**Unarmed, unmanned observation aircraft**

**Who needs it and why**
- Coast, border and fire-watch services that must watch a large area through the night from one airfield.
- A fixed-wing aircraft with a propeller and wheels. It carries no weapons and no provision for them.

**What it must do**
- Stay up for 14 hours at about 40 m/s on one load of petrol.
- Take off from and land on a 1,000 m paved runway.
- Keep flying if one flight computer fails.
- Let ground crew stop every drive from outside, well clear of the propeller.

**What it carries (supplied by us, 28 V)**
- Camera ball: 270 mm across, 15 kg. It hangs from four M6 screws on a 120 mm square, 300 mm above the ball's centre. It needs a clear view ahead and straight down.
- Satellite dish: 20 kg, on four M8 screws on a 160 mm square. It swings inside a sphere 800 mm across, centred 420 mm above its feet, and must see the sky all round.

**Limits**
- Take-off mass 1,100 kg at most.
- Structure good for 3.8 g at that mass, with a factor of 1.5 on top.
- Span up to 18 m, length up to 10 m, height up to 3 m.
- Taken apart for transport, nothing wider than 5.5 m.
- Stands outdoors in sun and rain.
- Batteries, electronics and fuel pumps can be reached without opening the structure.

**Volume, cost and maker**
- 12 aircraft a year.
- A premium product: time in the air matters more than price.
- The maker is a sheet-metal and machine shop. It has no composite laminating, and its sheet blanks are 3 m long at most.

## Design

Stations (y) run aft from the nose tip and heights (z) up from the runway, in mm.

**1. What the brief means in forces**

- Ultimate lift is 1,100 kg × 9.81 × 3.8 × 1.5 = 61.5 kN.
- At 40 m/s I assume a lift-to-drag ratio of 14, so drag is 10.8 kN / 14 = 770 N. That is 31 kW, or 41 kW through a 75% efficient propeller, plus 2 kW for electrics.
- At 0.3 kg/kWh the engine burns 13 kg an hour, so 14 hours needs about 180 kg of petrol.

**2. Where the propeller goes**

The camera needs the nose, so a tractor propeller loses: its disc would sweep the forward view. Of the pusher layouts, twin booms must pass outside a 1.9 m disc and reach behind y 8,530. That means two tubes over 3 m long and two more wing joints.

I run the tailplane through the rear pod instead, ahead of the propeller, with a fin on each tip. The price is a short tail arm of about 2 m. The nose lifts only at about 40 m/s, with 15° of flap and full elevator.

**3. A long wing that comes apart**

- Span is 15.96 m and area 13.8 m². A 12 m wing would raise induced drag from about 175 to 310 N and cut endurance to about 13 hours, which fails. At 18 m the saving is under 40 N and the root moment grows.
- The joints sit 2,460 mm from the centreline. With the outer panels off, the body is 4.99 m wide over its locating pins.
- Lift outboard of a joint is 19 kN at 2.4 m, or 46 kN·m. The panel's own weight relieves about 7, leaving 39 kN·m.
- Two 20 mm plates of 7075 form a tongue that enters the centre box on two 25 mm steel pins, 330 mm apart. At the outer pin, 100 mm further in, the tongue sees 40.6 kN·m / 81,500 mm³ = 500 MPa, against a strength of about 540.
- Each cap is bonded to a doubler, and twenty M6 screws join that to the tongue. At limit load they carry 170 kN, 8.5 kN each, without the bond at the tongue. At ultimate load they need the bond's help; how the two share it is still to be calculated.

**4. A pod shaped by the dish**

The dish's sphere sets the hump: 1,100 mm wide with its crown at 2,080, which leaves about 48 mm over the sphere. Metal would blind the dish, so the cover is vacuum-formed ASA. The nose shells are ASA too.

Behind y 2,950 the skin carries flight loads. It is 1.2 mm pressed 6061-T4, bonded to frames that 30 mm tube longerons tie together. Skin, frames and ribs are all aluminium, so they expand alike. Because of the 3 m blanks, the back is two panels with a seam at y 4,780.

**5. Fuel that does not upset the balance**

Two polyethylene cells hold 137 litres each, 198 kg in all, centred at y 5,401. Filling them moves the centre of mass aft by only about 40 mm. One long cell would let fuel run fore and aft. The batteries stand at y 4,540 to keep the balance forward.

**6. Engine bay**

A bought 85 kW turbocharged flat-four with a 2.43 gearbox gives up to 340 N·m at 2,390 rpm. It hangs on four rubber isolators and a welded steel mount. A 120 mm hub extension puts the propeller behind the cowl's end. The firewall is stainless steel, and the cowls are flame-retardant polycarbonate with a heat shield under the exhaust.

**7. Undercarriage**

Each main leg is a 70 × 8 mm tube of hardened 42CrMo4, which acts as a plain spring with no seals. Standing load is 4.75 kN at a lever of 1.37 m, so 6.5 kN·m / 20,400 mm³ = 320 MPa where the tube is ground for its clamp. Three times that load is near yield. The nose leg has a coil spring and a bought damper.

**8. Control surfaces: need against drive**

I assume a hinge-moment coefficient of 0.01 per degree, with full travel at 50 m/s, or 40 m/s for the flaps.

| Surface | Needs, N·m | Rated / peak, N·m |
|---|---|---|
| Aileron | 21 | 30 / 50 |
| Elevator | 25 | 30 / 50 |
| Rudder | 33 | 30 / 50 |
| Flap | 38 | 80 / 120 |

The rudder can hold full travel only briefly at that speed, so the computers must limit it to 22° there. Horns and servo arms are both 80 mm long, so surface and servo turn alike. Each surface hangs on three hinges. The nose-wheel servo has the same 30 / 50 N·m rating. Turning a standing wheel needs roughly 1.3 kN × 0.8 × 60 mm = 62 N·m, so it steers only while rolling.

**9. Surviving a failed computer**

Two flight computers each have their own bus, engine loom and power unit, and either flies the aircraft alone. With a single power unit or servo junction board, one fault would stop every servo and could bring the aircraft down on someone, so there are two of each. Each power unit feeds one computer, one fuel pump, one radio link and one board. The boards are linked branch by branch, with a diode and a fuse for each branch on both, so either pair feeds every servo.

The alternator is wired to the first power unit. If that fails, the batteries carry about 500 W with the cameras off, or 21 A at 24 V. 40 Ah / 21 A is 1.9 hours; I allow one, for age and the high rate, so the aircraft must then land within the hour.

Of three inertial units, two outvote a wrong one. They share one pitot tube and one navigation aerial. If either fails, the computers hold attitude and a set throttle, and the crew steer by camera.

The master switch at y 3,100 is 5.4 m ahead of the propeller. It opens the batteries' contactor and those of both power units, and earths the ignition.

**Making**

- Pressed 6061-T4: pod, wing and tail skins, most ribs, six frames.
- Laser-cut plate, drilled where needed: the other frames, end ribs, hinge brackets.
- Sawn stock: spar caps, longerons, torque tubes.
- Turned: pins, axles, wheel halves, hub extension.
- Vacuum-formed: nose shells, hump cover, cowls.
- Sintered: the engine's air duct, whose shape changes from slot to round.
- Bought: engine, propeller, servos, avionics, tyres, bearings, brake calipers.

**Cables and hoses**

- Looms run along the pod walls, through grommets in the gear frames.
- One keyed plug serves each outer wing.
- The brake hoses run inside the legs.
- Both cells drain to a collector, which feeds twin pumps.

**Assembly**

1. Bond the centre spar. Set the frames round it with the cells between them, and thread the longerons.
2. Bolt on the firewall and engine mount, bond the back, and thread the tail spar.
3. Fit the coolers and engine.
4. Bond the tail and rear side shells, clamp the main legs through the service hatch, then bond the mid shells and nose.
5. Fit the floor with its avionics, the batteries, nose leg, cowls and propeller.
6. Build the centre wing, wheels and tail, then pin on the outer wings.
7. Fit the camera, dish and hump cover.

**Service**

Three port-side hatches reach the batteries, the avionics, and the fuel pumps with the leg bolts. The power units and the servos' junction boards lie under the hump cover. The wing pins come out through hatches under the centre wing.

**Check against the brief**

- Take-off mass: not shown yet. The dry budget is 730 kg, but the aluminium build is estimated at 804. With fuel that is 1,002 kg, and the 98 kg left must also cover shock struts, skids, a taller hump and the other changes named below; to be added up, then weighed.
- 3.8 g × 1.5: to be tested. The wing joint's margin is slim, and skin buckling, flutter and fatigue are still to be worked. The control surfaces have no balance weights.
- 14 hours: to be flown. The sums give 15, with little reserve: a tenth more drag, which the higher hump could bring, would use up the spare hour.
- Night: missed so far. Navigation and anti-collision lights must be added to the model.
- Unarmed: met, with no hardpoint or release gear.
- 1,000 m runway: to be tested. With about 1.3 kN net thrust, the roll is 40² / (2 × 1.2) = 670 m. Landing: two 350 N·m brakes stop 1,100 kg from 40 m/s in about 280 m, but heat each 1.3 kg disc by up to 750 K, so heavier discs are needed.
- Size: met, at 15.96 × 8.87 × 2.72 m of 18 × 10 × 3, and 4.99 m wide of 5.5 taken apart.
- Camera: met ahead and straight down, with the ball's centre 180 mm below the belly. The nose wheel blocks part of its rear view.
- Dish: missed aft. The metal back starts 700 mm behind the dish's centre and rises 340 mm above it, so it hides half the beam at 26° above the horizon. Ahead and to the sides only plastic, two thin tubes, the nose frame's rim and the pitot tube are in the way. The dish and its hump must stand higher before release; how much, and what the drag takes from the 14 hours, has to be worked out. The 3 m height limit leaves room to clear the back but not the fins and propeller, so the link low over the tail is to be tested, and the buyer asked whether a gap there is allowed.
- One failed computer: provided for in the wiring, to be tested. So is the loss of one power unit, one junction board or one inertial unit. The pitot tube and the navigation aerial are still single, and flying on without either is to be tested too.
- Outside stop: met for its place. That it stops the engine and every servo is to be tested.
- Outdoor use: sealed hatches and belly drains are in place, but the boots for the servo arms' slots are not in the model yet; to be tested in rain. In sun, 40 K grows the ASA tub 3 mm more than the 1.08 m aluminium sills bonded to it, so that joint must be redesigned to give.
- Access: met for batteries, electronics and pumps. A fuel cell cannot come out without cutting the bonded back and the frames that pass over the cell, so the back needs a screwed panel there and those frames need bolted tops.
- Blank size: met for the pressed metal, at 2.94 m for the longest wing skin. The centre spar's webs are 4.90 m long, so they need long bar rather than sheet, or a splice if 160 × 3 mm isn't sold that long. The plastic nose tub is 2.95 m long, which leaves only about 25 mm of sheet to clamp at each end, so its forming is to be tested.
- Maker's shop: nothing is laminated there. Vacuum forming, sintering, the polyethylene fuel cells, the nose spring and the junction boards need outside suppliers, not yet chosen.
- Twelve a year: to be shown by the first build.
- Cost: not costed. Dozens of press tools are spread over twelve aircraft a year, and they will weigh heavily.

Two hazards on the runway must be removed before release. Three times the standing load bends each leg about 90 mm and stores 640 J, so with the wing still lifting the legs absorb a sink rate of only about 1.5 m/s before the tyres' share. Light-aircraft rules ask about 2.7 m/s at this wing loading, or 4,000 J against the two legs' 1,280, so each leg needs a shock strut; its mass and mounting have to be worked out. The propeller touches the runway at about 16° nose-up, before the fins do. A skid under each fin must touch first; its length, and whether fin and tailplane can bear the knock, are still open. None of these changes is in the model yet: it still has the low dish and hump and the plain spring legs, and it lacks the skids.

design.py (build123d, millimetres) builds the pieces and their assembly, and ends with product, the parts list, where each made piece names the folder of its shop programs. Its other words: bodies: what moves as one, the first standing still; joins: how the copies of a body hold; joints: a tree, each at 0 in the pose drawn; stops: copies that meet at the end of a range; loops: pins that close a linkage; rolls: how it runs on the floor; springs: their two ends; cables: drawn only; order: each copy with the way it comes from, and how far; show: about six seconds of the product at work; along: threaded on before the wire is fixed; carries: the load of its use; yearly: how many are made in a year; spec: the ratings, loads, sizes and flows of such a product; drives: what moves each axis; tolerances: datums, sizes and fits that matter, by piece. Part 1 of 6:

FILE: design.py
"""Unmanned observation aircraft, unarmed: humped pod, long wing, H tail, pusher propeller, tricycle gear.

x runs along the wing, y aft from the nose tip, z up from the runway. The port side is +x.
"""
import functools
import math
from bisect import bisect
from collections import defaultdict, namedtuple
from contextlib import contextmanager

from build123d import *


# The structure is sized for 1,100 kg at 3.8 g, times 1.5.
# Bonds are epoxy on anodised faces, and elastic polyurethane under the fairings; they are drawn as thin lines, without fillets and seam tapes
# The skins are too large to tumble; their trimmed edges are broken by hand, and drawn square

BOND, FRAME_BOND = 0.1, 0.16  # bond lines
TRIM = 0.09  # each skin's half of a bonded butt seam
SEAM = 1.5  # gap round a cover
LAND, LAND_T, STRAP_LAP, SQUEEZE = 25, 3.5, 50, 0.7  # lands lap under the seams, and a sponge strip is squeezed in each gap

# ---- Pod
WATERLINE = 1220
POD_HALF = 550
COWL_HALF, DECK_LINE = 380, 1600  # the side shells lap over the back up to the deck line, and the cowls part there
COVER_END, SHELL_JOINT, WAIST, FIREWALL_Y, COWL_END = 2950, 4780, 6680, 7600, 8450
SHELLS = {"mid": (COVER_END, SHELL_JOINT), "rear": (SHELL_JOINT, WAIST), "tail": (WAIST, FIREWALL_Y)}  # the side shells meet on the flanges of two frames
BACK_SHELLS = {"Saddle": SHELLS["mid"], "Back": (SHELL_JOINT, FIREWALL_Y)}  # blanks are 3 m long at most, so the back has one flush, filled seam
COVER_KNEE, COVER_RAKE = 1800, 15  # the cover's edge leaves the waterline here and climbs forward
LEAN = 0.035  # the skin leans away from the lines at which the shells part
# Rows: y, half width, keel, widest line, crown, fullness above, fullness below
POD = (
    (0, 45, 1175, WATERLINE, 1265, 2.05, 2.15),
    (150, 122, 1112, WATERLINE, 1372, 2.05, 2.15),
    (330, 205, 1055, WATERLINE, 1480, 2.05, 2.2),
    (660, 345, 975, WATERLINE, 1660, 2.1, 2.4),
    (1060, 470, 905, WATERLINE, 1850, 2.15, 2.65),
    (1500, 538, 862, WATERLINE, 2000, 2.2, 2.9),
    (COVER_KNEE, POD_HALF, 852, WATERLINE, 2055, 2.2, 3),
    (2200, POD_HALF, 850, WATERLINE, 2080, 2.2, 3),
    (COVER_END, POD_HALF, 850, WATERLINE, 1965, 2.25, 3),
    (3800, POD_HALF, 850, WATERLINE, 1815, 2.5, 3),
    (SHELL_JOINT, POD_HALF, 850, WATERLINE, 1800, 2.5, 3),
    (5700, 520, 860, 1280, 1815, 2.5, 3.2),
    (6500, 450, 1010, 1440, 1845, 2.6, 3.1),
    (FIREWALL_Y, COWL_HALF, 1270, 1590, 1890, 3.4, 3),
)
COWL = (
    (FIREWALL_Y, COWL_HALF, 1270, DECK_LINE, 2075, 2.7, 3),
    (7660, COWL_HALF, 1270, DECK_LINE, 2075, 2.7, 3),
    (8050, COWL_HALF, 1325, DECK_LINE, 2010, 2.3, 3),
    (8270, 335, 1400, DECK_LINE, 1965, 2.3, 2.65),
    (COWL_END, 215, 1500, DECK_LINE, 1905, 2.3, 2.2),
)
POD_WALL, COWL_WALL, COVER_PROUD = 4.7, 3, 1.6  # walls; the cover is thicker
SKIN_T, SKIN_LAP, JOGGLE = 1.2, 20, 20  # the stressed skin behind the hump, its laps, and the run of a step in a strap
LAP_FACE, LAP_BACK = SKIN_T + FRAME_BOND, 2 * SKIN_T + FRAME_BOND
LAND_FACE, LAND_BACK = POD_WALL + FRAME_BOND, POD_WALL + FRAME_BOND + LAND_T
STRAP_BACK = LAND_FACE + SKIN_T

# ---- Flying surfaces. chords: (x, chord); datum and hinge: shares of the chord; y = 0 on the datum
Panel = namedtuple("Panel", "chords datum hinge thick camber wall")
SPAR_Y, WING_Z, KINK, DIHEDRAL = 5350, 1215, 2460, 4.6
PANEL_SPLIT, PANEL_SPAN = 2590, 5530  # the outer skins are butted at the split
ROOT_CHORD, TIP_CHORD = 1060, 500
CENTRE = Panel(((0, ROOT_CHORD), (KINK, ROOT_CHORD)), 0.33, 0.76, 0.155, 0.025, 1)
OUTER = CENTRE._replace(chords=((0, ROOT_CHORD), (PANEL_SPAN, TIP_CHORD)))
TAIL_Y, TAIL_Z, TAIL_HALF = 7590, 1715, 1810
TAIL = Panel(((0, 700), (TAIL_HALF, 700)), 0.7, 0.7, 0.115, 0, 0.8)
FIN_Y, FIN_HALF, FIN_CANT = 7615, 1000, 7.5  # the lower tip of the fin
FIN = Panel(((-FIN_HALF, 580), (0, 800), (FIN_HALF, 580)), 0.7, 0.7, 0.115, 0, 0.8)
TIP_PLATE = 6  # closes wing and fin tips
WING_VENTS = ((950, 290), (3650, 185))  # x, y on the outer panel
ROUTED = 5.5  # inside corners of routed edges

# ---- Wing and tail structure
RIB, END_RIB, TIP_RIB, REAR_WEB = 6, 5, 10, 4  # cut from plate
RIB_T, RIB_FLANGE, RIB_BEND, RIB_CORNER = 1, 16, 3, 14  # the ribs between the ends are pressed, with a flange all round
SPLIT_FLANGE, SPLIT_CORNER = 28, 25  # under the seam of the outer skins
STRAP_T, STRAP_END, RIB_NOSE, RIB_TAIL = 0.8, 0.02, 0.035, 0.89  # a strap lines the leading edge's seam; its end and the ribs' ends, as shares of the chord
CENTRE_RIBS = (615, 1040, 1465, 1890)
OUTER_RIBS = (600, 1200, 1900, PANEL_SPLIT, 3200, 3820, 4450, 5050, PANEL_SPAN - TIP_RIB / 2)
TAIL_RIBS, FIN_RIBS = (460, 950, 1490), (230, 620, FIN_HALF - TIP_RIB / 2)
RIBS, WINDOW_PITCH = {OUTER: OUTER_RIBS, TAIL: (COWL_HALF, *TAIL_RIBS), FIN: FIN_RIBS}, 100  # the hinge spars are lightened between their supports
CAP_W, CAP_H, WEB, WEB_H = 41, 25, 3, 160  # centre spar
SPAR_TOP, SPAR_BOTTOM = 104.7, -57.3
SPAR_MID, SPAR_FACE, SPAR_END = (SPAR_TOP + SPAR_BOTTOM) / 2, CAP_W / 2 + WEB, KINK - 8
SPAR_BOLTS = (-420, -300, 300, 420)
ROOT_DOUBLER_L, ROOT_DOUBLER_H, SCARF = 2200, 20, 60
DRAG_WEB_T, DRAG_WEB_Z, DRAG_WEB_FLANGE = 1, -3, 25
OUTER_CAP_W, OUTER_CAP_H, DOUBLER_H, DOUBLER_L, OUTER_WEB = 40, 6, 10, 2100, 1.5
OUTER_FACE, OUTER_START = OUTER_CAP_W / 2 + OUTER_WEB, 19
OUTER_CAP_L = PANEL_SPAN - OUTER_START - 2
TONGUE_IN, TONGUE_OUT, WING_PINS = 480, 520, (KINK - 430, KINK - 100)
TONGUE_SCREWS, SUNK_HEAD = range(90, 470, 42), 13.44  # along a doubler; twenty M6 carry each cap's 170 kN into the tongues without the bond
PIN_D, PIN_HEAD, PIN_HEAD_H, PIN_PLATE, KEEPER_AT, NUT_BAR = 25, 40, 10, 6, 26.5, 15
PIN_PLATE_BOLTS = [(x, z) for x in (-38, 38) for z in (-66, 66)]
JOINT_BOLTS = [(s * pin + x, z) for s in (1, -1) for pin in WING_PINS for x, z in PIN_PLATE_BOLTS]
SHEAR_PINS, CONNECTOR = ((-230, 10), (320, 22)), (150, 24)  # y, z in the wing section
REAR_SPAR_W, REAR_SPAR_H, REAR_SPAR_Z = 30, 50, 20
TAIL_SPAR_AT, TAIL_SPAR_W, TAIL_SPAR_H, TAIL_SPAR_END, TUBE_WALL = -280, 50, 70, 1745, 3
TAIL_BOLTS, FIN_BOLTS = (-200, 200), (1600, 1700)
GUSSET, FIN_SPAR_W, FIN_SPAR_H = 10, 30, 50
GUSSET_AT = TAIL_SPAR_AT + TAIL_SPAR_W / 2 + GUSSET / 2
FIN_SPAR_AT = TAIL_Y + GUSSET_AT + GUSSET / 2 + FIN_SPAR_W / 2 - FIN_Y
WING_LOOM, TAIL_LOOM = 200, -225

# ---- Control surfaces. x0, x1: ends along the panel; travel: degrees, trailing edge down is positive
Surface = namedtuple("Surface", "name panel x0 x1 travel unit")
FLAP = Surface("Flap", OUTER, 24, PANEL_SPLIT - 5, (0, 30), "Flap actuator")
AILERON = Surface("Aileron", OUTER, PANEL_SPLIT + 5, 5250, (-20, 15), "Servo")
ELEVATOR = Surface("Elevator", TAIL, 420, 1660, (-30, 20), "Servo")  # full up, with 15 degrees of flap, lifts the nose at about 40 m/s
RUDDER = Surface("Rudder", FIN, 4 - FIN_HALF, FIN_HALF - 4, (-25, 25), "Servo")
RATINGS = {"Servo": {"rated": 30, "peak": 50, "speed": 80}, "Flap actuator": {"rated": 80, "peak": 120, "speed": 10, "brake": True}}  # its brake is a self-locking gear
# The servos hold the surfaces through clamped arms and close pins, so these have no balance weights; the stops are inside the servos.
SURFACE_WALL, EDGE_LAP, COVE, HINGE_REACH, HINGE_INSET = 0.6, 8, 20, 55, 120  # the skins lap at the trailing edge
HINGE_T, HINGE_EYE, HINGE_SCREW = 10, 17, 9
TORQUE_D, TORQUE_WALL, BUSH_D = 20, 2, 23  # precision tube, drawn to h9, in bushes with an E10 bore
SURFACE_WEB_AT, SURFACE_WEB, MIDDLE_RIB = 38, 6, 6
LINK, LEVER, LEVER_RAKE = 120, 80, 8  # servo arm, pushrod and horn form a parallelogram
LEVER_X, LEVER_T, LEVER_EYE, LEVER_BUSH = 5.5, 8, 11, 10
LEVER_TIP = (LEVER * math.sin(math.radians(LEVER_RAKE)), -LEVER * math.cos(math.radians(LEVER_RAKE)))
CLEVIS_PIN, CLEVIS_W, CLEVIS_SLOT, CLEVIS_L = 8, 16, 32, 48  # DIN 71752 G 8 x 32
BRACKET_T, SERVO_FACE, SERVO_SHAFT, SERVO_SQUARE, SERVO_PILOT = 8, 26, 20, 14, 25
SERVO_LONG = {"Servo": 90, "Flap actuator": 125}
ARM_SLIT, ARM_EAR, ARM_PINCH = 4, 12, 19
SERVO_ANGLE, STEERING_ANGLE = (150, 40), (60, 50)
SERVO_SCREWS = [(x, y) for x in (-11, 11) for y in (-LINK - 22, -LINK - 78)]
HATCH_AT, HATCH_OPEN, HATCH_W, HATCH_L, HATCH_T = (50, -145), 150, 196, 186, 1.5
GASKET, RIVET_HEAD, HATCH_ROLL = 5, 3, 3600  # the rivet nuts' heads set the foam's squeeze; the tail's hatches are rolled to its skin
KEY_HOLE, KEY_HOLE_Y = 50, -88  # the outer hinges' screws are reached here
HATCH_SCREWS = [(x, y) for x in (-87, 87) for y in (-50, 50)]

# ---- Main gear
GEAR_Y, TRACK, MAIN_TYRE, NOSE_TYRE, TYRE_W = 5680, 3380, 440, 380, 160
LEG_D, LEG_WALL, LEG_SLOPE, LEG_L, LEG_WAY = 70, 8, 31, 1730, 95
FOOT_X, FOOT_Z, FOOT_T, HOSE_HOLE = 1534, 230, 12, 130
CLAMP_W, CLAMP_L, CLAMP_T, CLAMP_BOLT, CLAMPS = 90, 130, 45, 50, (1440, 1690)  # along the leg from its foot
LEG_SEAT, LEG_SEAT_D, CLAMP_BORE, CLAMP_SLIT = 1400, 69.16, 69.2, 2  # the leg is ground where it is clamped
PINCH_BOLTS = [(-CLAMP_BOLT, CLAMPS[0]), (-CLAMP_BOLT, CLAMPS[1]), (0, CLAMPS[1])]  # two close the slits, one crosses the leg
BRACE_T, BRACE_BOLTS, CLAMP_NUT_T = 20, (1540, 1590), 12
AXLE_D, AXLE_FLANGE = 31.72, 10  # 1 1/4 inch axle for LM67048 cones, with a four-bolt foot
AXLE_BOLTS = [(y, z) for y in (-44, 44) for z in (-18, 18)]
BEAD_D, BEAD_HALF, RIM_HALF, RIM_WEB = 152.4, 63.5, 70, 10  # 6 inch aircraft rim
CUP_D, CUP_AT, CONE_END, HUB_END, TIE_R = 59.05, 29, 45, 53, 54  # hub for LM67010 cups
REGISTER_R, AXLE_LOCK = 33, 25  # the halves' spigot; the screw that keys the nose axle
SEAL_D, SEAL_SEAT, SEAL_W, POCKET_R, VALVE_TURN = 42, 62, 7, 69.5, 15  # DIN 3760 seal
DISC_AT, DISC_T, CALIPER_BOLTS = 102, 5, [(112, -25), (112, 25)]  # disc brake

# ---- Nose gear
STEER_Y, TRAIL, STRUT_D, STRUT_WALL, STRUT_Z = 1850, 50, 50, 6, (550, 1180)
STEER_BLOCKS, STEER_BLOCK_T, STEER_REACH, STEER_BOLT, STEER_BUSH_D = (890, 1110), 30, 40, 45, 58
STEER_HORN_Z, STEER_SCREWS = 1168.5, (-LINK - 15, -LINK - 85)
FORK_Z, CROWN_T, FORK_T, FORK_HALF, FORK_W = 403, 15, 8, 95, 90
SPRING_TOP, SPRING_FREE, STROKE = 688, 297, (-20, 100)  # drawn as it stands under its load
PISTON_D, PISTON_BORE, PISTON_Z, GUIDE_D, GUIDE_L, GUIDE_DEPTH = 35, 26, (405, 785), 39, 30, 210
DAMPER_PINS, DAMPER_HEAD = (432, 950), 750
SCISSOR_Y, SCISSOR_L, SCISSOR_W, SCISSOR_EAR, SCISSOR_KNEE = -68, 170, 60, 40, 25  # torque links

# ---- Engine and propeller
PROP_Z, PROP_R, PROP_ANGLE, FLANGE_Y, EXTENSION, HUB_D, HUB_L = 1745, 945, -10, 8350, 120, 230, 120
FLANGE_CIRCLE, FLANGE_SPIGOT = 75, 47  # propeller flange: six M8 on a 75 circle
DRIVE_PIN, DRIVE_PIN_L, DRIVE_HOLE, HUB_WEB, CRUSH_T = 10, 24, 10.2, 20, 5
TAIL_PIPE, SHIELD_Y, SHIELD_Z, SHIELD_SCREWS = (70, -230), (-420, -185), -347, [(x, y) for x in (-140, 140) for y in (-355, -305)]  # from the flange
SCOOP_Y, SCOOP_W, SCOOP_TOP, SCOOP_H, SCOOP_RAKE = 100, 140, 1321, 88, 27  # the oil cooler's ram inlet
BAFFLE_T = 1.5
LIP_W, LIP_DEEP, LIP_NOSE, LIP_END, LIP_GAP = 24, 32, 10, 54, 2  # the scoop's lip: section, edge radius, radius of the oval's ends, gap over the back
CORE_X, CORE_Z, CORE_Y, BLAST_HOLE = (34, 215), (1910, 2000), (22, 102), (252, 1922)  # the two radiator cores in the scoop's mouth
DUCT_W, DUCT_H, DUCT_FLOOR, DUCT_FLANGE = 240, 34, 1918, (72, 112, 3)  # the engine's air intake, between the cores
DUCT_D, DUCT_Z, DUCT_WALL, DUCT_END, DUCT_SCREWS = 50, 1946, 2, 125, ((-20, 2016), (20, 2016))
BLADE = ((100, 56, 54, 50), (200, 74, 36, 44), (350, 106, 22, 35), (550, 112, 14, 26), (750, 92, 9, 20), (880, 66, 6, 17),
         (PROP_R, 36, 4, 16))  # radius, chord, thickness, pitch
SPINNER_T, SPINNER_L, SPINNER_SKIRT = 1.5, 240, 20
MOUNT_Z, MOUNT_HALF, MOUNT_R, MOUNT_Y, MOUNT_T, RING_T = 1595, 175, 150, 7795, 6, 10
FIREWALL_T, COWL_FRAME_T, COWL_START = 0.5, 20, FIREWALL_Y + 2
FIRE_FACE = FIREWALL_Y + FIREWALL_T
MOUNT_FEET = [(x, MOUNT_Z + z) for x in (-MOUNT_HALF, MOUNT_HALF) for z in (-MOUNT_HALF, MOUNT_HALF)]
STRUT_FOOT, STRUT_HEAD = Vector(MOUNT_HALF - 28, FIRE_FACE + MOUNT_T, MOUNT_HALF), Vector(22, MOUNT_Y - RING_T, MOUNT_R)
FIREWALL_UNITS = {"Radiator": ((-80, 1840), (80, 1840)), "Oil tank": ((285, 1500), (285, 1740)),
                  "Coolant bottle": ((-300, 1530), (-300, 1710)), "Oil cooler": ((-90, 1335), (90, 1335))}  # their screws
FIREWALL_WAYS = {"fuel": (50, 1540), "power": (-50, 1540), "return": (50, 1500), "port": (20, 1600), "starboard": (-20, 1600)}
RAIL_Y, RAIL_SCREWS = (7665, 8045), (7700, 7855, 8010)
COWL_SCREWS = (14, 52, 90, 128, 166)  # degrees round each half

# ---- Inside the pod. Frames: y of the middle, thickness
FLANGED = {"avionics": -30, "joint": 55, "spar": -40, "tank": -30, "waist": -55, "tail": -35}  # pressed frames, and how far their flanges reach aft
FRAME_BEND = 2.5  # inner radius, in thicknesses
FRAMES = {"nose": (420, 3), "bay": (1100, 3), "steering": (STEER_Y - STEER_REACH - 4, 8), "floor": (2390, 3), "hump": (COVER_END, 4),
          "avionics": (3850, 2), "joint": (SHELL_JOINT - 28.5, 3), "cradle": (5040, 3), "spar": (SPAR_Y - SPAR_FACE - 2.5, 5), "front gear": (GEAR_Y - CLAMP_W / 2 - 2.5, 5),
          "rear gear": (GEAR_Y + CLAMP_W / 2 + 2.5, 5), "tank": (6050, 3), "waist": (WAIST + 30, 2),
          "tail": (TAIL_Y + TAIL_SPAR_AT - TAIL_SPAR_W / 2 - 2.5, 5), "engine": (FIREWALL_Y - 4, 8)}
FRAME_DEPTH, LONGERON_D = 60, 30
REAR_SPAR_AT = GEAR_Y + CLAMP_W / 2 + 5 + REAR_SPAR_W / 2 - SPAR_Y
SHOE_T, SHOE_BOLT, SPLICE_Y, SPLICE_D, SPLICE_R, SPLICE_LAP = 10, 30, 5850, 35, 150, 90
STEERING_BACK, HUMP_FRONT, HUMP_BACK, ENGINE_FRONT = (FRAMES[name][0] + s * FRAMES[name][1] / 2 for name, s in (("steering", 1), ("hump", -1), ("hump", 1), ("engine", -1)))
# Each longeron: its front end, the knee at which it is spliced, its rear end. The ends are closed by shoes that are bolted to frames.
LONGERONS = {"Upper": (Vector(425, HUMP_BACK + SHOE_T, 1560), Vector(425, SPLICE_Y, 1560), Vector(230, ENGINE_FRONT - SHOE_T, 1815)),
             "Lower": (Vector(410, STEERING_BACK + SHOE_T, 1010), Vector(410, SPLICE_Y, 1010), Vector(250, ENGINE_FRONT - SHOE_T, 1440))}
NOSE_LONGERON = [Vector(LONGERONS["Upper"][0].X, y, z) for y, z in ((STEERING_BACK + SHOE_T, 1225), (HUMP_FRONT - SHOE_T, LONGERONS["Upper"][0].Z))]
SHOE_TURN = {"Upper": 50, "Lower": 75}  # at the engine frame, to clear the mount's feet
TANK_W, TANK_L, TANK_H, TANK_Z, TANK_R, TANK_WALL = 700, 632, 360, 1510, 110, 4  # two short cells keep the fuel from running fore and aft
TANK_PLAY, TANK_MAT, TANK_PAD, TANK_TRAY_T, TANK_FLANGE, TANK_STRAP = 10, 6, 12, 1.2, 45, 170
TANK_MIDDLE, TANK_BED = 5401, TANK_Z - TANK_H / 2 - TANK_MAT - TANK_TRAY_T
TANKS = {"Front": TANK_MIDDLE - (TANK_L + TANK_PLAY) / 2, "Rear": TANK_MIDDLE + (TANK_L + TANK_PLAY) / 2}
FILLER_X, FILLER_D, FILLER_STEM, TANK_PORTS = 150, 50, 40, 90  # filler, level probe and outlet lie this far behind a cell's middle
BILGE_DRAINS = (400, 1080, 1785, 2880, 3790, 4720, 5010, 5260, 5600, 5680, 5760, 6080, 6740, 7320)  # one in each bay but the nose leg's, which is open round the leg
FUEL_UNITS = {"Fuel pump": (-130, 100, 80), "Fuel collector": (130, 130, 130)}  # x, depth, height
FUEL_UNIT_Z, FUEL_UNIT_EAR, TANK_BACK = 1240, 100, FRAMES["tank"][0] + FRAMES["tank"][1] / 2
FUEL_SCREWS = [(x + s * FUEL_UNIT_EAR, FUEL_UNIT_Z) for x, _, _ in FUEL_UNITS.values() for s in (1, -1)]
KEEL_X, KEEL_T, STAY_X, STAY_T, FLOOR_ANGLE = 65, 4, 325, 10, 25
TRAY_Z, TRAY_T, FLOOR_Z, FLOOR_T, FLOOR_HALF, FLOOR_Y = 1090, 6, 1000, 4, 320, (2380, 3860)
SILL, SILL_T, SILL_Y = 40, 4, (1815, 2895)
SILL_X, SILL_SCREWS = POD_HALF - POD_WALL - 0.65, range(1880, 2900, 190)
SCREW_INSET, COVER_SCREWS = 13, (14, 40, 72, 108, 140, 166)  # degrees round the seams
# Hatches in the port side: y and z of the opening, ends of the shell
SIDE_HATCHES = {"Service": ((6150, 6590), (1250, 1550), SHELLS["rear"]), "Avionics": ((3280, 3790), (1260, 1550), SHELLS["mid"]),
                "Battery": ((4205, 4715), (1260, 1550), SHELLS["mid"])}
HATCH_GAP, LAND_GAP = 2.5, 12
SHELF_Y, SHELF_HALF = 4540, 425  # the batteries stand here to keep the centre of mass ahead of a quarter of the mean chord, with full cells too
DECK_Y, DECK_L, DECK_T, DECK_HALF, DISH_BOLT = 2200, 340, 3, 535, 80
DECK_SCREWS = [(x, y) for x in (15 - DECK_HALF, DECK_HALF - 15) for y in (-130, 130)]
LOOM = (440, 1125)  # x, z of the loom holes
# Bought boxes: what they are, width, length, height, grams, places on the floor or, for the batteries and their contactor, on the shelf
BOXES = {"Battery": ("aircraft battery 24 V 20 Ah, sealed lead-acid in a metal jacket, with 80 A terminal fuse", 180, 230, 170, 13000, [(-100, 0), (100, 0)]),
         "Battery contactor": ("battery contactor 28 V 200 A with 80 A and 50 A main fuses", 110, 90, 60, 600, [(260, 0)]),
         "Power unit": ("power distribution unit 28 V 100 A with contactor and breakers", 220, 160, 90, 3500, [(-180, 2830), (-180, 2600)]),
         "Flight computer": ("flight control computer 28 V 25 W", 160, 220, 90, 2500, [(-210, 3130), (210, 3130)]),
         "Inertial unit": ("attitude, air data and satellite navigation sensor 28 V 10 W", 110, 130, 80, 1500, [(0, 3130), (-60, 3720), (60, 3720)]),
         "Radio": ("line-of-sight radio 28 V 80 W", 160, 220, 80, 3000, [(-210, 3440)]),
         "Transponder": ("mode S transponder 28 V 15 W", 110, 180, 50, 900, [(0, 3440)]),
         "Satellite modem": ("satellite modem 28 V 120 W", 160, 220, 90, 5000, [(210, 3440)]),
         "Brake actuator": ("electric brake master cylinder 28 V 60 W, two inputs", 70, 170, 70, 1600, [(-160, 3720), (160, 3720)])}
SHELF_BOXES, BOX_EAR = ("Battery", "Battery contactor"), 10
FLOOR_BOXES = {name: box for name, box in BOXES.items() if name not in SHELF_BOXES}
BOARDS, BOARD_W, BOARD_L, BOARD_T, BOARD_LIFT = ((170, 2830), (170, 2600)), 200, 110, 1.6, 10
BOARD_HOLES = [(x, y) for x in (-94, 0, 94) for y in (-49, 49)]
BRANCHES = ("starboard wing", "starboard tail", "steering", "port tail", "port wing")
TERMINALS = {"supply": (-55, -36), "starboard bus": (-57, 44), "port bus": (57, 44), **{name: (38 * (k - 2), 20) for k, name in enumerate(BRANCHES)}}
SWITCH_Y = 3100
NAVIGATION_AERIAL = (150, 1050)

# ---- Nose fittings
BALL_Y, BALL_Z, BALL_D, BALL_PAN, BALL_TILT, BALL_NECK, BALL_BOLT = 700, 790, 270, 28, 22, 220, 60
PITOT_Y, PITOT_Z, CAP_SCREW_Z = 330, 1530, 7
STATIC_PORTS, STATIC_L, STATIC_W = ((440, 26), (538, 24)), 76, 26  # y and degrees over the waterline of the two oblong ports in each cheek

# ---- Standard parts. Threads: pitch; cap screws: head diameter, key; lock nuts: across flats, height of the hexagon, in all
PITCH = {3: 0.5, 4: 0.7, 5: 0.8, 6: 1, 8: 1.25, 10: 1.5, 12: 1.75, 16: 2, 22: 1, 30: 1.5}
CAP_HEAD = {3: (5.5, 2.5), 4: (7, 3), 5: (8.5, 4), 6: (10, 5), 8: (13, 6), 10: (16, 8), 12: (18, 10)}
LOCK_NUT = {4: (7, 3.2, 5), 6: (10, 5.2, 7), 8: (13, 6.8, 9.2), 10: (16, 8.4, 11.4), 12: (18, 10.8, 14.4)}

X, Y, Z = Vector(1, 0, 0), Vector(0, 1, 0), Vector(0, 0, 1)
CUT, KEEP = Mode.SUBTRACT, Mode.INTERSECT


# ======== Lines of the pod and of the flying surfaces ========

def row_at(rows, y):
    """The row at y, on curves that pass through the given rows and never overshoot them."""
    rates = [[(v - u) / (b[0] - a[0]) for u, v in zip(a, b)] for a, b in zip(rows, rows[1:])]
    slopes = [rates[0], *([2 * p * q / (p + q) if p * q > 0 else 0 for p, q in zip(a, b)] for a, b in zip(rates, rates[1:])), rates[-1]]
    k = min(max(bisect([r[0] for r in rows], y) - 1, 0), len(rows) - 2)
    h = rows[k + 1][0] - rows[k][0]
    t = (y - rows[k][0]) / h
    return [(1 + 2 * t) * (1 - t) ** 2 * a + t * (1 - t) ** 2 * h * p + t * t * (3 - 2 * t) * b + t * t * (t - 1) * h * q
            for a, b, p, q in zip(rows[k], rows[k + 1], slopes[k], slopes[k + 1])]


@functools.cache
def hull_spot(rows, y, angle):
    """A point of the outer skin. angle: 0 on the port side, 90 at the crown."""
    _, half, keel, mid, crown, above, below = row_at(rows, y)
    c, s = math.cos(math.radians(angle)), math.sin(math.radians(angle))
    high, n, waist, vee = (crown - mid, above, LEAN, 0) if s > 0 else (mid - keel, below, LEAN / 2, LEAN)
    r = (abs(c) ** n + abs(s) ** n) ** (-1 / n)
    return Vector(half * r * c * (1 - waist * r * abs(s)), y, mid + high * r * s * (1 - vee * r * abs(c)))


def hull_normal(rows, y, angle):
    along = hull_spot(rows, y + 1, angle) - hull_spot(rows, y - 1, angle)
    around = hull_spot(rows, y, angle + 0.01) - hull_spot(rows, y, angle - 0.01)
    return along.cross(around).normalized()


def hull_point(rows, y, angle, depth=0):
    """The point of the section at y that lies depth under the outer skin."""
    n = hull_normal(rows, y, angle)
    return hull_spot(rows, y, angle) - Vector(n.X, 0, n.Z) * (depth / (n.X ** 2 + n.Z ** 2))


def hull_curve(rows, y, start, depth):
    """Half a section, from the angle start through 180 degrees, as six tangent splines."""
    def way(angle):
        return (hull_point(rows, y, angle + 0.05, depth) - hull_point(rows, y, angle, depth)) * 150
    return [Edge.make_spline([hull_point(rows, y, a + 7.5 * k, depth) for k in range(5)], [way(a + 0.02), way(a + 29.93)], parameters=list(range(5)), scale=False)
            for a in range(start, start + 180, 30)]


def band(outer, inner):
    """The section of a wall between two runs of edges."""
    return Wire([*outer, Edge.make_line(outer[-1] @ 1, inner[-1] @ 1), *inner[::-1], Edge.make_line(inner[0] @ 0, outer[0] @ 0)])


def spaced(first, last, count):
    return [first + (last - first) * k / (count - 1) for k in range(count)]


def hull_loft(rows, y0, y1, section):
    """One solid, lofted from row to row through four sections each."""
    stops = [y0, *(r[0] for r in rows if y0 + 50 < r[0] < y1 - 50), y1]
    bays = [Solid.make_loft([section(y) for y in spaced(a, b, 4)]) for a, b in zip(stops, stops[1:])]
    sides = [f for bay in bays for f in bay.faces().sort_by(Axis.Y)[1:-1]]
    return Solid(Shell([Face(section(y0)), *sides, Face(section(y1))]))


@functools.cache
def hull_shell(rows, y0, y1, start, wall, proud=0):
    shell = hull_loft(rows, y0 + TRIM, y1 - TRIM, lambda y: band(hull_curve(rows, y, start, -proud), hull_curve(rows, y, start, wall)))
    return shell.split(Plane(origin=hull_spot(rows, y0, start), z_dir=heading(Rot(0, -start, 0), Z)).offset(TRIM))


def chord_at(panel, x):
    (x0, c0), (x1, c1) = panel.chords[-2:] if x > panel.chords[-2][0] else panel.chords[:2]
    return c0 + (c1 - c0) * (x - x0) / (x1 - x0)


def foil_z(panel, u, side):
    """Height of a four-digit NACA section at the share u of its chord, in chords. side: 1 above, -1 below."""
    half = 5 * panel.thick * (0.2969 * math.sqrt(u) - 0.126 * u - 0.3516 * u ** 2 + 0.2843 * u ** 3 - 0.1036 * u ** 4)
    return side * half + 4 * panel.camber * u * (1 - u)


def foil_point(panel, x, u, side, out=0):
    """A point of the section at x, lying out beyond the inner face of the skin."""
    chord = chord_at(panel, x)
    normal = Vector(0, -side * (foil_z(panel, u + 1e-6, side) - foil_z(panel, u, side)) * 1e6, side).normalized() if u else Vector(0, -1, 0)
    return Vector(x, (u - panel.datum) * chord, foil_z(panel, u, side) * chord) + normal * out


def foil_curve(panel, x, side, out=0):
    """One side of a section, from the leading edge aft, as four tangent splines."""
    points = [foil_point(panel, x, (k / 24) ** 2, side, out) for k in range(25)]
    padded = [Vector(x, points[1].Y, -points[1].Z), *points, points[-1] * 3 - points[-2] * 3 + points[-3]]
    ways = [(b - a) / 2 for a, b in zip(padded, padded[2:])]
    return [Edge.make_spline(points[k:k + 7], [ways[k], ways[k + 6]], parameters=list(range(7)), scale=False) for k in range(0, 24, 6)]


def skin_z(panel, x, y, side):
    """Height of the skin's inner face."""
    chord = chord_at(panel, x)
    return foil_z(panel, max(y / chord + panel.datum, 0), side) * chord


def breaks(panel, x0, x1):
    """The stations from x0 to x1 at which the taper changes."""
    return [x0, *(x for x, _ in panel.chords[1:-1]), x1]


@functools.cache
def foil_shell(panel, x0, x1, side):
    sections = [band(foil_curve(panel, x, side, panel.wall), foil_curve(panel, x, side)) for x in breaks(panel, x0 + TRIM, x1 - TRIM)]
    return Solid.make_loft(sections, ruled=True).split(Plane(origin=Z * side * TRIM, z_dir=Z * side))


def hull_x(y, z):
    """Half the pod's width at that height."""
    return hull_spot(POD, y, crossing(lambda angle: hull_spot(POD, y, angle).Z - z, -90, 90)).X


def hull_depth(point):
    """How far a point near the pod's skin lies under it."""
    _, half, keel, mid, crown, *_ = row_at(POD, point.Y)
    angle = math.degrees(math.atan2((point.Z - mid) / (crown - mid if point.Z > mid else mid - keel), point.X / half))
    return (hull_spot(POD, point.Y, angle) - point).dot(hull_normal(POD, point.Y, angle))


def crossing(f, low, high):
    """Where f changes its sign between low and high."""
    for _ in range(30):
        mid = (low + high) / 2
        low, high = (mid, high) if (f(mid) > 0) == (f(low) > 0) else (low, mid)
    return low


# ======== Places ========

def along(point, axis):
    """For a round piece: its origin at point, its z along axis."""
    return Location(Plane(origin=point, z_dir=axis))


def seat(point, x_dir, z_dir):
    return Location(Plane(origin=point, x_dir=x_dir, z_dir=z_dir))


def spot(place, *point):
    return (place * Pos(*point)).position


def heading(place, way):
    return spot(place, *way) - place.position


# Plates are drawn on the YZ plane. These stand them across the pod, or lay them level.
ACROSS, LEVEL = Rot(0, 0, -90), seat((0, 0, 0), Z, Y)
SHAFTWISE = seat((0, 0, 0), -Z, X)
CENTRE_AT = Pos(0, SPAR_Y, WING_Z)
OUTER_AT = Pos(KINK, SPAR_Y, WING_Z) * Rot(0, -DIHEDRAL, 0)
TAIL_AT = Pos(0, TAIL_Y, TAIL_Z)
FIN_AT = Pos(TAIL_HALF, FIN_Y, TAIL_Z) * Rot(0, -90 - FIN_CANT, 0)
LEG_AT = Pos(FOOT_X, GEAR_Y, FOOT_Z) * Rot(0, LEG_SLOPE - 90, 0) * Rot(0, 0, 90)  # z up the leg, x aft
FOOT_AT = Pos(FOOT_X, GEAR_Y, MAIN_TYRE / 2)
STEER_AT = seat((0, STEER_Y, STEER_HORN_Z - LEVER_X), Z, -Y)
VALVE_AT = seat((0, POCKET_R, 40), X, -Y)  # in a wheel half
PROP_AT = Pos(0, FLANGE_Y, PROP_Z) * Rot(0, PROP_ANGLE, 0) * seat((0, 0, 0), Z, Y)
RAILS = [Pos(s * (COWL_HALF - COWL_WALL - 3.7), sum(RAIL_Y) / 2, DECK_LINE) * Rot(0, -1.3 * s, 90 * s) for s in (1, -1)]
COVER_PLANE = Plane(origin=(0, COVER_KNEE, WATERLINE), x_dir=X, z_dir=heading(Rot(-COVER_RAKE, 0, 0), Z))


def on_hull(rows, y, angle):
    return along(hull_spot(rows, y, angle), hull_normal(rows, y, angle))


def on_side(y, z, side=1):
    """On the port or starboard side's skin, with y aft."""
    return upright(on_hull(POD, y, crossing(lambda angle: hull_spot(POD, y, angle).Z - z, 90 - 180 * side, 90)))


def wall_at(y):
    return POD_WALL if y < COVER_END else SKIN_T


def deck_dip(z):
    """How far the frames behind the hump fall in at that height, to make room for the back under the side shells' laps."""
    share = min(max((z - DECK_LINE + 2 * SKIN_LAP) / 120 + 1, 0), 1)
    return LAP_FACE * share ** 2 * (3 - 2 * share)


def frame_point(y, angle, depth):
    return hull_point(POD, y, angle, depth + deck_dip(hull_spot(POD, y, angle).Z))


def under_skin(place, rim, wall):
    """The place moved inward until a flat face with these rim points lies against the inside of the skin."""
    return place * Pos(0, 0, min(hull_depth(spot(place, x, y, -wall)) for x, y in rim) - 2 * wall - BOND)


def nut_seat(place, radius=10, wall=0):
    return under_skin(place, polar(radius, 12), wall or wall_at(place.position.Y)) * Rot(180, 0, 0)


def anchor_seats(screws, wall):
    return [nut_seat(screw, 6, wall) for screw in screws]


def upright(place):
    """The same place, with y aft."""
    return seat(place.position, Y.cross(heading(place, Z)), heading(place, Z))


def drains(y0, y1):
    return [on_hull(POD, y, -87 if 500 < y < COVER_END else -80) for y in BILGE_DRAINS if y0 < y < y1]


AIR_DATA = [on_hull(POD, PITOT_Y, 90), *(upright(on_hull(POD, y, 90 - s * (90 - angle))) for s in (1, -1) for y, angle in STATIC_PORTS)]
# Each cell is filled through a coupling in the starboard side, and breathes through an outlet under it
FUEL_POINTS = {shell: (on_hull(POD, y, 190), on_hull(POD, y, 245)) for shell, y in (("mid", 4280), ("rear", 6300))}
BLADE_AERIALS = {"Radio": on_hull(POD, 2560, -86), "Transponder": on_hull(POD, 3960, -84)}  # under the belly


def side_hatch_screws(name):
    (y0, y1), (z0, z1), _ = SIDE_HATCHES[name]
    ys, zs = spaced(y0 + SCREW_INSET, y1 - SCREW_INSET, 4), spaced(z0 + SCREW_INSET, z1 - SCREW_INSET, 3)
    return [on_side(y, z) for y in ys for z in zs if y in ys[::3] or z in zs[::2]]


def raked(a, b):
    """For a tube from a to b whose ends are cut across the pod."""
    return seat(a, Y.cross(b - a), b - a)


def splice_bend(name):
    _, knee, end = LONGERONS[name]
    return (end - knee).get_angle(Y)


def splice_ends(name):
    """Where a splice's bend begins and ends, with z aft along the tubes and x along its bolts."""
    _, knee, end = LONGERONS[name]
    short = SPLICE_R * math.tan(math.radians(splice_bend(name) / 2))
    return seat(knee - Y * short, Y.cross(end - knee), Y), raked(knee, end) * Pos(0, 0, short)


def shoe_at(end, way, turn=0):
    """The middle of the shoe on a longeron's end. way: 1 behind it, -1 ahead."""
    return Pos(end + Y * way * SHOE_T / 2) * Rot(0, turn, 0) * ACROSS


def shoe_bolts(end, turn=0):
    """x, z of the bolts of a shoe and of its mirror image."""
    return [(s * p.X, p.Z) for p in (spot(shoe_at(end, 0, turn), 0, y, 0) for y in (-SHOE_BOLT, SHOE_BOLT)) for s in (1, -1)]


ENGINE_SHOE_BOLTS = [p for name, turn in SHOE_TURN.items() for p in shoe_bolts(LONGERONS[name][2], turn)]
SHELF_AT = Pos(0, SHELF_Y, LONGERONS["Lower"][0].Z + LONGERON_D / 2)


def on_seam(angle):
    """On the skin at the raked seam of the hump cover, with y toward the cover."""
    y = crossing(lambda y: COVER_PLANE.to_local_coords(hull_spot(POD, y, angle)).Z, 0, COVER_KNEE)
    normal = hull_normal(POD, y, angle)
    return seat(hull_spot(POD, y, angle), COVER_PLANE.z_dir.cross(normal), normal)


def seam_screws():
    return [on_seam(a) * Pos(0, SCREW_INSET, COVER_PROUD) for a in COVER_SCREWS]


def arch_screws():
    return [on_hull(POD, COVER_END - STRAP_LAP / 2, a) * Pos(0, 0, COVER_PROUD) for a in COVER_SCREWS]


def cover_screws():
    return seam_screws() + arch_screws() + [along((s * (hull_x(y, WATERLINE + 8) + COVER_PROUD), y, WATERLINE + 11), X * s) for s in (1, -1) for y in SILL_SCREWS]


def cowl_screws(start):
    return [on_hull(COWL, FIRE_FACE + COWL_FRAME_T / 2, start + a) for a in COWL_SCREWS]


def rail_screws():
    return [rail * along((y - sum(RAIL_Y) / 2, -3.65 - COWL_WALL, 9), -Y) for rail in RAILS for y in RAIL_SCREWS]


def hinge_point(panel, x):
    chord = chord_at(panel, x)
    return Vector(x, (panel.hinge - panel.datum) * chord, foil_z(panel, panel.hinge, 0) * chord)


def hinge_frame(surface):
    """At the middle hinge, with x along the hinge line."""
    a, b = hinge_point(surface.panel, surface.x0), hinge_point(surface.panel, surface.x1)
    return seat((a + b) / 2, b - a, (b - a).cross(Z.cross(b - a)))


def half_span(surface):
    return (surface.x1 - surface.x0) / 2


def droop(surface):
    """A control surface follows the camber line."""
    return Rot(-math.degrees(math.atan(4 * surface.panel.camber * surface.panel.hinge)), 0, 0)


def hinges(surface):
    return [k * (half_span(surface) - HINGE_INSET) for k in (-1, 0, 1)]


def on_skin(panel, x, y, side, way=X):
    """On the outside of the upper or lower skin, with z upward."""
    u = y / chord_at(panel, x) + panel.datum
    here, aft, out = (foil_point(panel, a, b, side, panel.wall) for a, b in ((x, u), (x, u + 0.001), (x + 1, u)))
    normal = (out - here).cross(aft - here).normalized()
    return seat(here, way - normal * way.dot(normal), normal)


def servo_hatch(surface):
    frame = hinge_frame(surface)
    middle = spot(frame, *HATCH_AT, 0)
    return on_skin(surface.panel, middle.X, middle.Y, -1, heading(frame, X))


def key_holes(surface):
    """Under the end hinges. The elevator's outer one is reached through the fin bolt hatch."""
    points = [spot(hinge_frame(surface), x, KEY_HOLE_Y, 0) for x in hinges(surface)[:1 if surface is ELEVATOR else 3:2]]
    return [on_skin(surface.panel, p.X, p.Y, -1) for p in points]


PIN_HATCHES = [on_skin(CENTRE, x, 125, -1) for x in WING_PINS]
FIN_HATCH = on_skin(TAIL, sum(FIN_BOLTS) / 2, -160, -1)
JOINT_PLUG = on_skin(CENTRE, KINK - 32, 300, 1)
VENTS = [on_skin(OUTER, x, y, 1) for x, y in WING_VENTS]


# ======== Features, for use inside BuildPart and BuildSketch ========

def rod(d, a, b, mode=Mode.ADD):
    way = Vector(b) - Vector(a)
    add(Solid.make_cylinder(d / 2, way.length, Plane(origin=a, z_dir=way)), mode=mode)


def block(x0, x1, y0, y1, z0, z1, radius=0, mode=Mode.ADD):
    box = Solid.make_box(abs(x1 - x0), y1 - y0, z1 - z0, Plane(origin=(min(x0, x1), y0, z0)))
    add(box.fillet(radius, box.edges()) if radius else box, mode=mode)


def drilled(d, places, depth=9):
    """Holes through a skin, along the z of each place."""
    add([Solid.make_cylinder(d / 2, 2 * depth, Plane(place * Pos(0, 0, -depth))) for place in places], mode=CUT)


def tapped(d, mouth, way, depth):
    """A blind thread, drilled three pitches deeper."""
    rod(d, mouth, Vector(mouth) + way * depth, CUT)
    rod(round(d - PITCH[d], 1), mouth, Vector(mouth) + way * (depth + 3 * PITCH[d]), CUT)


def turned(*corners):
    """A profile of (radius, z) corners, revolved about z."""
    revolve(Face(Wire.make_polygon([(r, 0, z) for r, z in corners])), Axis.Z)


def outline(*corners, mode=Mode.ADD):
    add(facing_up(Face(Wire.make_polygon(corners))), mode=mode)


def facing_up(face):
    return face if face.normal_at().Z > 0 else -face


def discs(d, centres, mode=Mode.ADD):
    with Locations(*centres):
        Circle(d / 2, mode=mode)


def holes(d, centres):
    discs(d, centres, CUT)


def pane(x0, x1, y0, y1, radius=0, mode=Mode.ADD):
    with Locations(((x0 + x1) / 2, (y0 + y1) / 2)):
        if radius:
            RectangleRounded(abs(x1 - x0), y1 - y0, radius, mode=mode)
        else:
            Rectangle(abs(x1 - x0), y1 - y0, mode=mode)


def lever(r0, end, r1):
    """Two eyes, at the origin and at end, joined by their tangents."""
    base, open_by = math.atan2(end[1], end[0]), math.acos((r0 - r1) / math.hypot(*end))
    a, b = (Vector(math.cos(base + s * open_by), math.sin(base + s * open_by)) for s in (1, -1))
    tip, way = Vector(end), Vector(end).normalized()
    add(facing_up(Face(Wire([Edge.make_three_point_arc(a * r0, -way * r0, b * r0), Edge.make_line(b * r0, tip + b * r1),
                             Edge.make_three_point_arc(tip + b * r1, tip + way * r1, tip + a * r1), Edge.make_line(tip + a * r1, a * r0)]))))


def plate(sketch, thickness):
    """A flat piece: the sketch on the YZ plane, extruded to both sides."""
    with BuildPart() as piece:
        extrude(Plane.YZ.offset(-thickness / 2) * sketch.sketch, thickness, dir=X)
    return piece.part


def bar(length, w, h, wall=0):
    """A flat bar or box tube along x, about its middle."""
    Box(length, w, h)
    if wall:
        Box(length, w - 2 * wall, h - 2 * wall, mode=CUT)


def angle_bar(x0, x1, w, h, wall):
    """A stock angle along x, with its heel on the axis."""
    block(x0, x1, 0, w, 0, wall)
    block(x0, x1, 0, wall, 0, h)


def routed(sketch, mode=CUT, plane=Plane.XY):
    extrude(plane.offset(-1400) * sketch.sketch, 2800, dir=plane.z_dir, mode=mode)


def bent(corners, thickness, radius):
    """The section of a bent sheet. corners: its inner face, turning left."""
    points = [Vector(c) for c in corners]
    outs = [(b - a).normalized().cross(Z) * thickness for a, b in zip(points, points[1:])]
    outer = [points[0] + outs[0], *(p + a + b for p, a, b in zip(points[1:], outs, outs[1:])), points[-1] + outs[-1]]
    with BuildSketch() as section:
        outline(*points, *outer[::-1])
        for knees, r in ((outer[1:-1], radius + thickness), (points[1:-1], radius)):
            fillet([v for v in section.vertices() if any((Vector(v) - k).length < 1e-3 for k in knees)], r)
    return section.sketch


def pan(section, floor, radius, rim):
    """The solid form of a pressing: a floor, a bend and a straight flange. section gives its outline at a height."""
    bend = [section(radius - (radius - floor) * math.cos(math.radians(turn))) for turn in spaced(0, 90, 5)]
    sides = [f for part in (Solid.make_loft(bend), Solid.make_loft([bend[-1], section(rim)], ruled=True))
             for f in part.faces().sort_by(Axis((0, 0, 0), Face(bend[0]).normal_at()))[1:-1]]
    return Solid(Shell([Face(bend[0]), *sides, Face(section(rim))]))


def other_hand(piece):
    """The starboard piece to a port one."""
    with BuildPart() as twin:
        mirror(piece, Plane.YZ)
    return twin.part


# ======== Pod shells ========

def make_nose_tub():
    with BuildSketch() as openings:
        discs(BALL_NECK + 8, [(0, BALL_Y)])
        discs(96, [(0, STEER_Y)])
    with BuildPart() as tub:
        add(hull_shell(POD, 0, COVER_END, 180, POD_WALL))
        routed(openings)
        drilled(6, drains(0, COVER_END))
        drilled(12.5, [BLADE_AERIALS["Radio"]])
    return tub.part


def make_nose_deck():
    with BuildPart() as deck:
        add(hull_shell(POD, 0, COVER_KNEE, 0, POD_WALL))
        split(bisect_by=COVER_PLANE.offset(-SEAM), keep=Keep.BOTTOM)
        drilled(12.5, AIR_DATA)
    return deck.part


def make_hump_cover():
    with BuildPart() as cover:
        add(hull_shell(POD, 0, COVER_END - SEAM, 0, POD_WALL, COVER_PROUD))
        split(bisect_by=COVER_PLANE, keep=Keep.TOP)
        drilled(5, cover_screws())
    return cover.part


def make_cover_land():
    """It is bonded under the nose deck, and the hump cover lies on it."""
    with BuildPart() as land:
        add(hull_shell(POD, 0, COVER_KNEE, 0, LAND_BACK, -LAND_FACE))
        split(bisect_by=COVER_PLANE.offset(LAND), keep=Keep.BOTTOM)
        split(bisect_by=COVER_PLANE.offset(-LAND), keep=Keep.TOP)
        drilled(5, seam_screws(), 12)
    return land.part


def make_cover_seal():
    with BuildPart() as seal:
        add(hull_shell(POD, 0, COVER_KNEE - 10, 0, POD_WALL))
        split(bisect_by=COVER_PLANE.offset(SQUEEZE), keep=Keep.BOTTOM)
        split(bisect_by=COVER_PLANE.offset(-SEAM), keep=Keep.TOP)
    return seal.part


def make_arch_seal():
    with BuildPart() as seal:
        add(hull_shell(POD, COVER_END - SEAM - SQUEEZE - 2 * TRIM, COVER_END + TRIM, 0, POD_WALL))
    return seal.part


def strap_curve(y, start, depth):
    """Half a section under a butt strap's outer face, which steps out from the nose's thick shells to the skin behind."""
    share = min(max((y - HUMP_BACK) / JOGGLE, 0), 1)

    def point(angle):
        return hull_point(POD, y, angle, LAND_FACE + depth) * (1 - share) + frame_point(y, angle, SKIN_T + BOND + depth) * share
    points = [point(angle) for angle in spaced(start + 0.03, start + 179.97, 61)]
    return [Edge.make_spline(points[k:k + 31], parameters=list(range(31))) for k in (0, 30)]


def strap_loft(section, lap=STRAP_LAP):
    return Solid.make_loft([section(y) for y in (COVER_END - lap, HUMP_BACK, HUMP_BACK + JOGGLE, COVER_END + lap)], ruled=True)


def make_butt_strap(start):
    """On the hump frame, under the seam. start: 0 takes the hump cover's screws, 180 splices the nose tub to the mid shells."""
    with BuildPart() as strap:
        add(strap_loft(lambda y: band(strap_curve(y, start, 0), strap_curve(y, start, SKIN_T))))
        if not start:
            drilled(5, arch_screws(), 12)
    return strap.part


def make_keel_strap(name):
    """Bonded over the side shells' seam along the belly."""
    front, back = BACK_SHELLS[name]
    with BuildPart() as strap:
        add(hull_loft(POD, front + TRIM, back - TRIM, lambda y: band(*(hull_curve(POD, y, 180, -out)[2:4] for out in (LAP_FACE, FRAME_BOND)))))
        block(-SKIN_LAP, SKIN_LAP, 0, COWL_END, 0, DECK_LINE, mode=KEEP)
    return strap.part


def hatch_edge(name, grow=0, radius=ROUTED):
    (y0, y1), (z0, z1), _ = SIDE_HATCHES[name]
    with BuildSketch() as edge:
        pane(y0 - grow, y1 + grow, z0 - grow, z1 + grow, radius)
    return edge


def spar_way(y, z, w, h):
    pane(y - w / 2 - 3, y + w / 2 + 3, z - h / 2 - 3, z + h / 2 + 3, ROUTED)


def tailplane_ways():
    with BuildSketch() as openings:
        spar_way(TAIL_Y + TAIL_SPAR_AT, TAIL_Z, TAIL_SPAR_W, TAIL_SPAR_H)
        spar_way(TAIL_WEB_Y, TAIL_Z, REAR_WEB + 2, TAIL_WEB_H)
    return openings


def make_back_shell(name):
    with BuildPart() as shell:
        add(hull_shell(POD, *BACK_SHELLS[name], 0, LAP_BACK, -LAP_FACE))
        split(bisect_by=Plane.XY.offset(DECK_LINE - SKIN_LAP))
        if name == "Back":
            routed(tailplane_ways(), plane=Plane.YZ)
            drilled(20, [on_side(TAIL_Y + TAIL_LOOM, TAIL_Z, side) for side in (1, -1)])
    return shell.part


def side_shell(name, side):
    add(hull_shell(POD, *SHELLS[name], -90 * side, SKIN_T).split(Plane.XY.offset(DECK_LINE), Keep.BOTTOM))
    if side > 0:
        drilled(6, drains(*SHELLS[name]))
    elif name in FUEL_POINTS:
        for d, place in zip((22.5, 12.5), FUEL_POINTS[name]):
            drilled(d, [place])


def make_mid_shell(side):
    with BuildPart() as shell:
        side_shell("mid", side)
        if side < 0:
            drilled(22.5, [on_hull(POD, SWITCH_Y, 180)])  # master switch
        else:
            for hatch in ("Avionics", "Battery"):
                routed(hatch_edge(hatch), plane=Plane.YZ)
            drilled(12.5, [BLADE_AERIALS["Transponder"]])
    return shell.part

def make_rear_shell(side):
    leg = spot(LEG_AT, 0, 0, crossing(lambda s: spot(LEG_AT, 0, 0, s).X - hull_x(GEAR_Y, spot(LEG_AT, 0, 0, s).Z), 0, LEG_L))
    with BuildSketch() as openings:
        spar_way(SPAR_Y, WING_Z + SPAR_MID, 2 * SPAR_FACE, SPAR_TOP - SPAR_BOTTOM)
        spar_way(SPAR_Y + REAR_SPAR_AT, WING_Z + REAR_SPAR_Z, REAR_SPAR_W, REAR_SPAR_H)
        if side > 0:
            add(hatch_edge("Service").sketch)
    with BuildPart() as shell:
        side_shell("rear", side)
        drilled(LEG_WAY, [on_side(GEAR_Y, leg.Z, side)], 15)
        drilled(20, [on_side(SPAR_Y + WING_LOOM, WING_Z + CONNECTOR[1], side)])
        routed(openings, plane=Plane.YZ)
    return shell.part


def make_tail_shell(side):
    with BuildPart() as shell:
        side_shell("tail", side)
    return shell.part


def make_side_hatch(name):
    """The service hatch opens on the fuel system and the legs' bolts, the others on the avionics and the batteries."""
    with BuildPart() as hatch:
        add(hull_shell(POD, *SIDE_HATCHES[name][2], -90, SKIN_T))
        routed(hatch_edge(name, -HATCH_GAP, 0), KEEP, Plane.YZ)
        drilled(5, side_hatch_screws(name))
    return hatch.part


def make_hatch_land(name):
    """It doubles the opening's edge from inside."""
    (y0, y1), (z0, _), _ = SIDE_HATCHES[name]
    with BuildPart() as land:
        add(hull_shell(POD, *SIDE_HATCHES[name][2], -90, LAP_BACK, -LAP_FACE))
        routed(hatch_edge(name, LAND, 0), KEEP, Plane.YZ)
        routed(hatch_edge(name, -LAND), plane=Plane.YZ)
        block(0, POD_HALF, (y0 + y1 - LAND_GAP) / 2, (y0 + y1 + LAND_GAP) / 2, 0, z0 + 2 * LAND, mode=CUT)  # its ends stand apart
        drilled(5, side_hatch_screws(name), 12)
    return land.part


def make_hatch_seal(name):
    with BuildPart() as seal:
        add(hull_shell(POD, *SIDE_HATCHES[name][2], -90, SKIN_T))
        routed(hatch_edge(name), KEEP, Plane.YZ)
        routed(hatch_edge(name, -HATCH_GAP - SQUEEZE, 0), plane=Plane.YZ)
    return seal.part


def make_cowl(start):
    """start: 0 for the upper cowl, whose arch stands above the pod as the cooling scoop; 180 for the lower."""
    with BuildPart() as cowl:
        add(hull_shell(COWL, COWL_START, COWL_END, start, COWL_WALL))
        drilled(5, cowl_screws(start) + ([] if start else rail_screws()))
        if start:
            with BuildSketch() as vent:
                with Locations((0, FIRE_FACE + SCOOP_Y)):
                    RectangleRounded(SCOOP_W + 6, SCOOP_W + 6, ROUTED)
                discs(110, [(TAIL_PIPE[0], FLANGE_Y + TAIL_PIPE[1])])  # cooling air leaves all round the tail pipe
            routed(vent)
    return cowl.part


def make_cowl_rail():
    with BuildPart() as rail:
        bar(RAIL_Y[1] - RAIL_Y[0], 6, 30)
        for y in RAIL_SCREWS:
            rod(4, (y - sum(RAIL_Y) / 2, -3, 9), (y - sum(RAIL_Y) / 2, 3, 9), CUT)
    return rail.part


def make_nose_cap():
    with BuildPart() as cap:
        turned((25.1, -12), (36, -12), (37, -11), (37, 0), (45, 0), (45, 1), (41, 3.5), (41, 10.5), (37, 14), (32, 17), (26, 17), (25.1, 16))
        rod(5, (0, -20, CAP_SCREW_Z), (0, -50, CAP_SCREW_Z), CUT)  # the camera's set screw
    return cap.part


# ======== Pod structure ========

def ring(rows, y, depth, thickness=0):
    """The section that lies depth under the skin at both faces of a frame."""
    def point(at, angle):
        return frame_point(at, angle, depth) if rows is POD and y > COVER_END else hull_point(rows, at, angle, depth)
    pairs = [[point(y + s * thickness / 2, 3 * k + 0.001) for s in (-1, 1)] for k in range(120)]
    points = [(p.X, p.Z) for p in (min(pair, key=lambda p: (p - Y * p.Y).dot(hull_normal(rows, y, 3 * k))) for k, pair in enumerate(pairs))] * 2
    return facing_up(Face(Wire([Edge.make_spline(points[k:k + 31]) for k in range(0, 120, 30)])))


def longeron_holes(y):
    """Where the longerons cross the station y, each with its drift in x and z for a unit of y."""
    runs = [(a, (b - a) / (b - a).Y) for line in LONGERONS.values() for a, b in zip(line, line[1:]) if a.Y < y < b.Y]
    return {(s * (a.X + way.X * (y - a.Y)), a.Z + way.Z * (y - a.Y)): Vector(s * way.X, way.Z) for a, way in runs for s in (1, -1)}


def frame_web(name, *spans, wall=0):
    """A frame's outline with its longeron holes, and a window between each pair of heights."""
    y, thickness = FRAMES[name]
    add(ring(POD, y, (wall or wall_at(y)) + FRAME_BOND, thickness))
    tubes = longeron_holes(y)
    for low, high in spans:
        with BuildSketch() as window:
            add(ring(POD, y, FRAME_DEPTH))
            pane(-POD_HALF, POD_HALF, low, high, mode=KEEP)
            for x, z in tubes:
                pane(x - math.copysign(35, x), x * 2, z - 35, z + 35, 30, CUT)
        add(window.faces().sort_by(SortBy.AREA)[-1], mode=CUT)
    for centre, drift in tubes.items():
        with Locations(centre):
            if drift.length:
                slant = LONGERON_D * (math.hypot(1, drift.length) - 1) + thickness * drift.length
                SlotCenterToCenter(slant, LONGERON_D + BOND, rotation=math.degrees(math.atan2(drift.Y, drift.X)), mode=CUT)
            else:
                Circle(LONGERON_D / 2 + BOND, mode=CUT)


def tank_way(play=TANK_PLAY, under=BOND, mode=Mode.SUBTRACT):
    """The section of a cell on its tray."""
    half = TANK_W / 2 + play
    pane(-half, half, TANK_BED, TANK_Z + TANK_H / 2 + play, TANK_R + play, mode)
    pane(-half, half, TANK_BED - under, TANK_Z, 3 + under, mode)


def tank_stop():
    """Windows behind and beside the cell's pad, and the slot that the tray's end lies in."""
    pane(-TANK_W / 2, TANK_W / 2, TANK_BED - BOND, TANK_BED + 8, mode=CUT)
    for s in (1, -1):
        pane((TANK_W / 2 - 6) * s, (TANK_W / 2 + 3) * s, TANK_BED - BOND, TANK_BED + TANK_FLANGE + 3, mode=CUT)
        pane(20 * s, 200 * s, TANK_Z - 140, TANK_Z + 215, 40, CUT)
        pane(260 * s, 380 * s, TANK_Z - 110, TANK_Z + 120, 40, CUT)
    side_windows()


def side_windows():
    for s in (1, -1):
        pane(400 * s, 465 * s, 1300, 1480, 32, CUT)


def loom_ways():
    holes(44, [(s * LOOM[0], LOOM[1]) for s in (1, -1)])


def below(z):
    pane(-POD_HALF, POD_HALF, 0, z, mode=KEEP)


def make_nose_frame():
    with BuildSketch() as frame:
        frame_web("nose", (1160, 2000), wall=POD_WALL - BOND / 2)
        pane(-95, 95, TRAY_Z, 1200, mode=CUT)
    return plate(frame, FRAMES["nose"][1])


def make_bay_frame():
    with BuildSketch() as frame:
        frame_web("bay", (TRAY_Z, 2000), (0, TRAY_Z - 45), wall=POD_WALL - BOND / 2)
        below(WATERLINE - 5)
    return plate(frame, FRAMES["bay"][1])
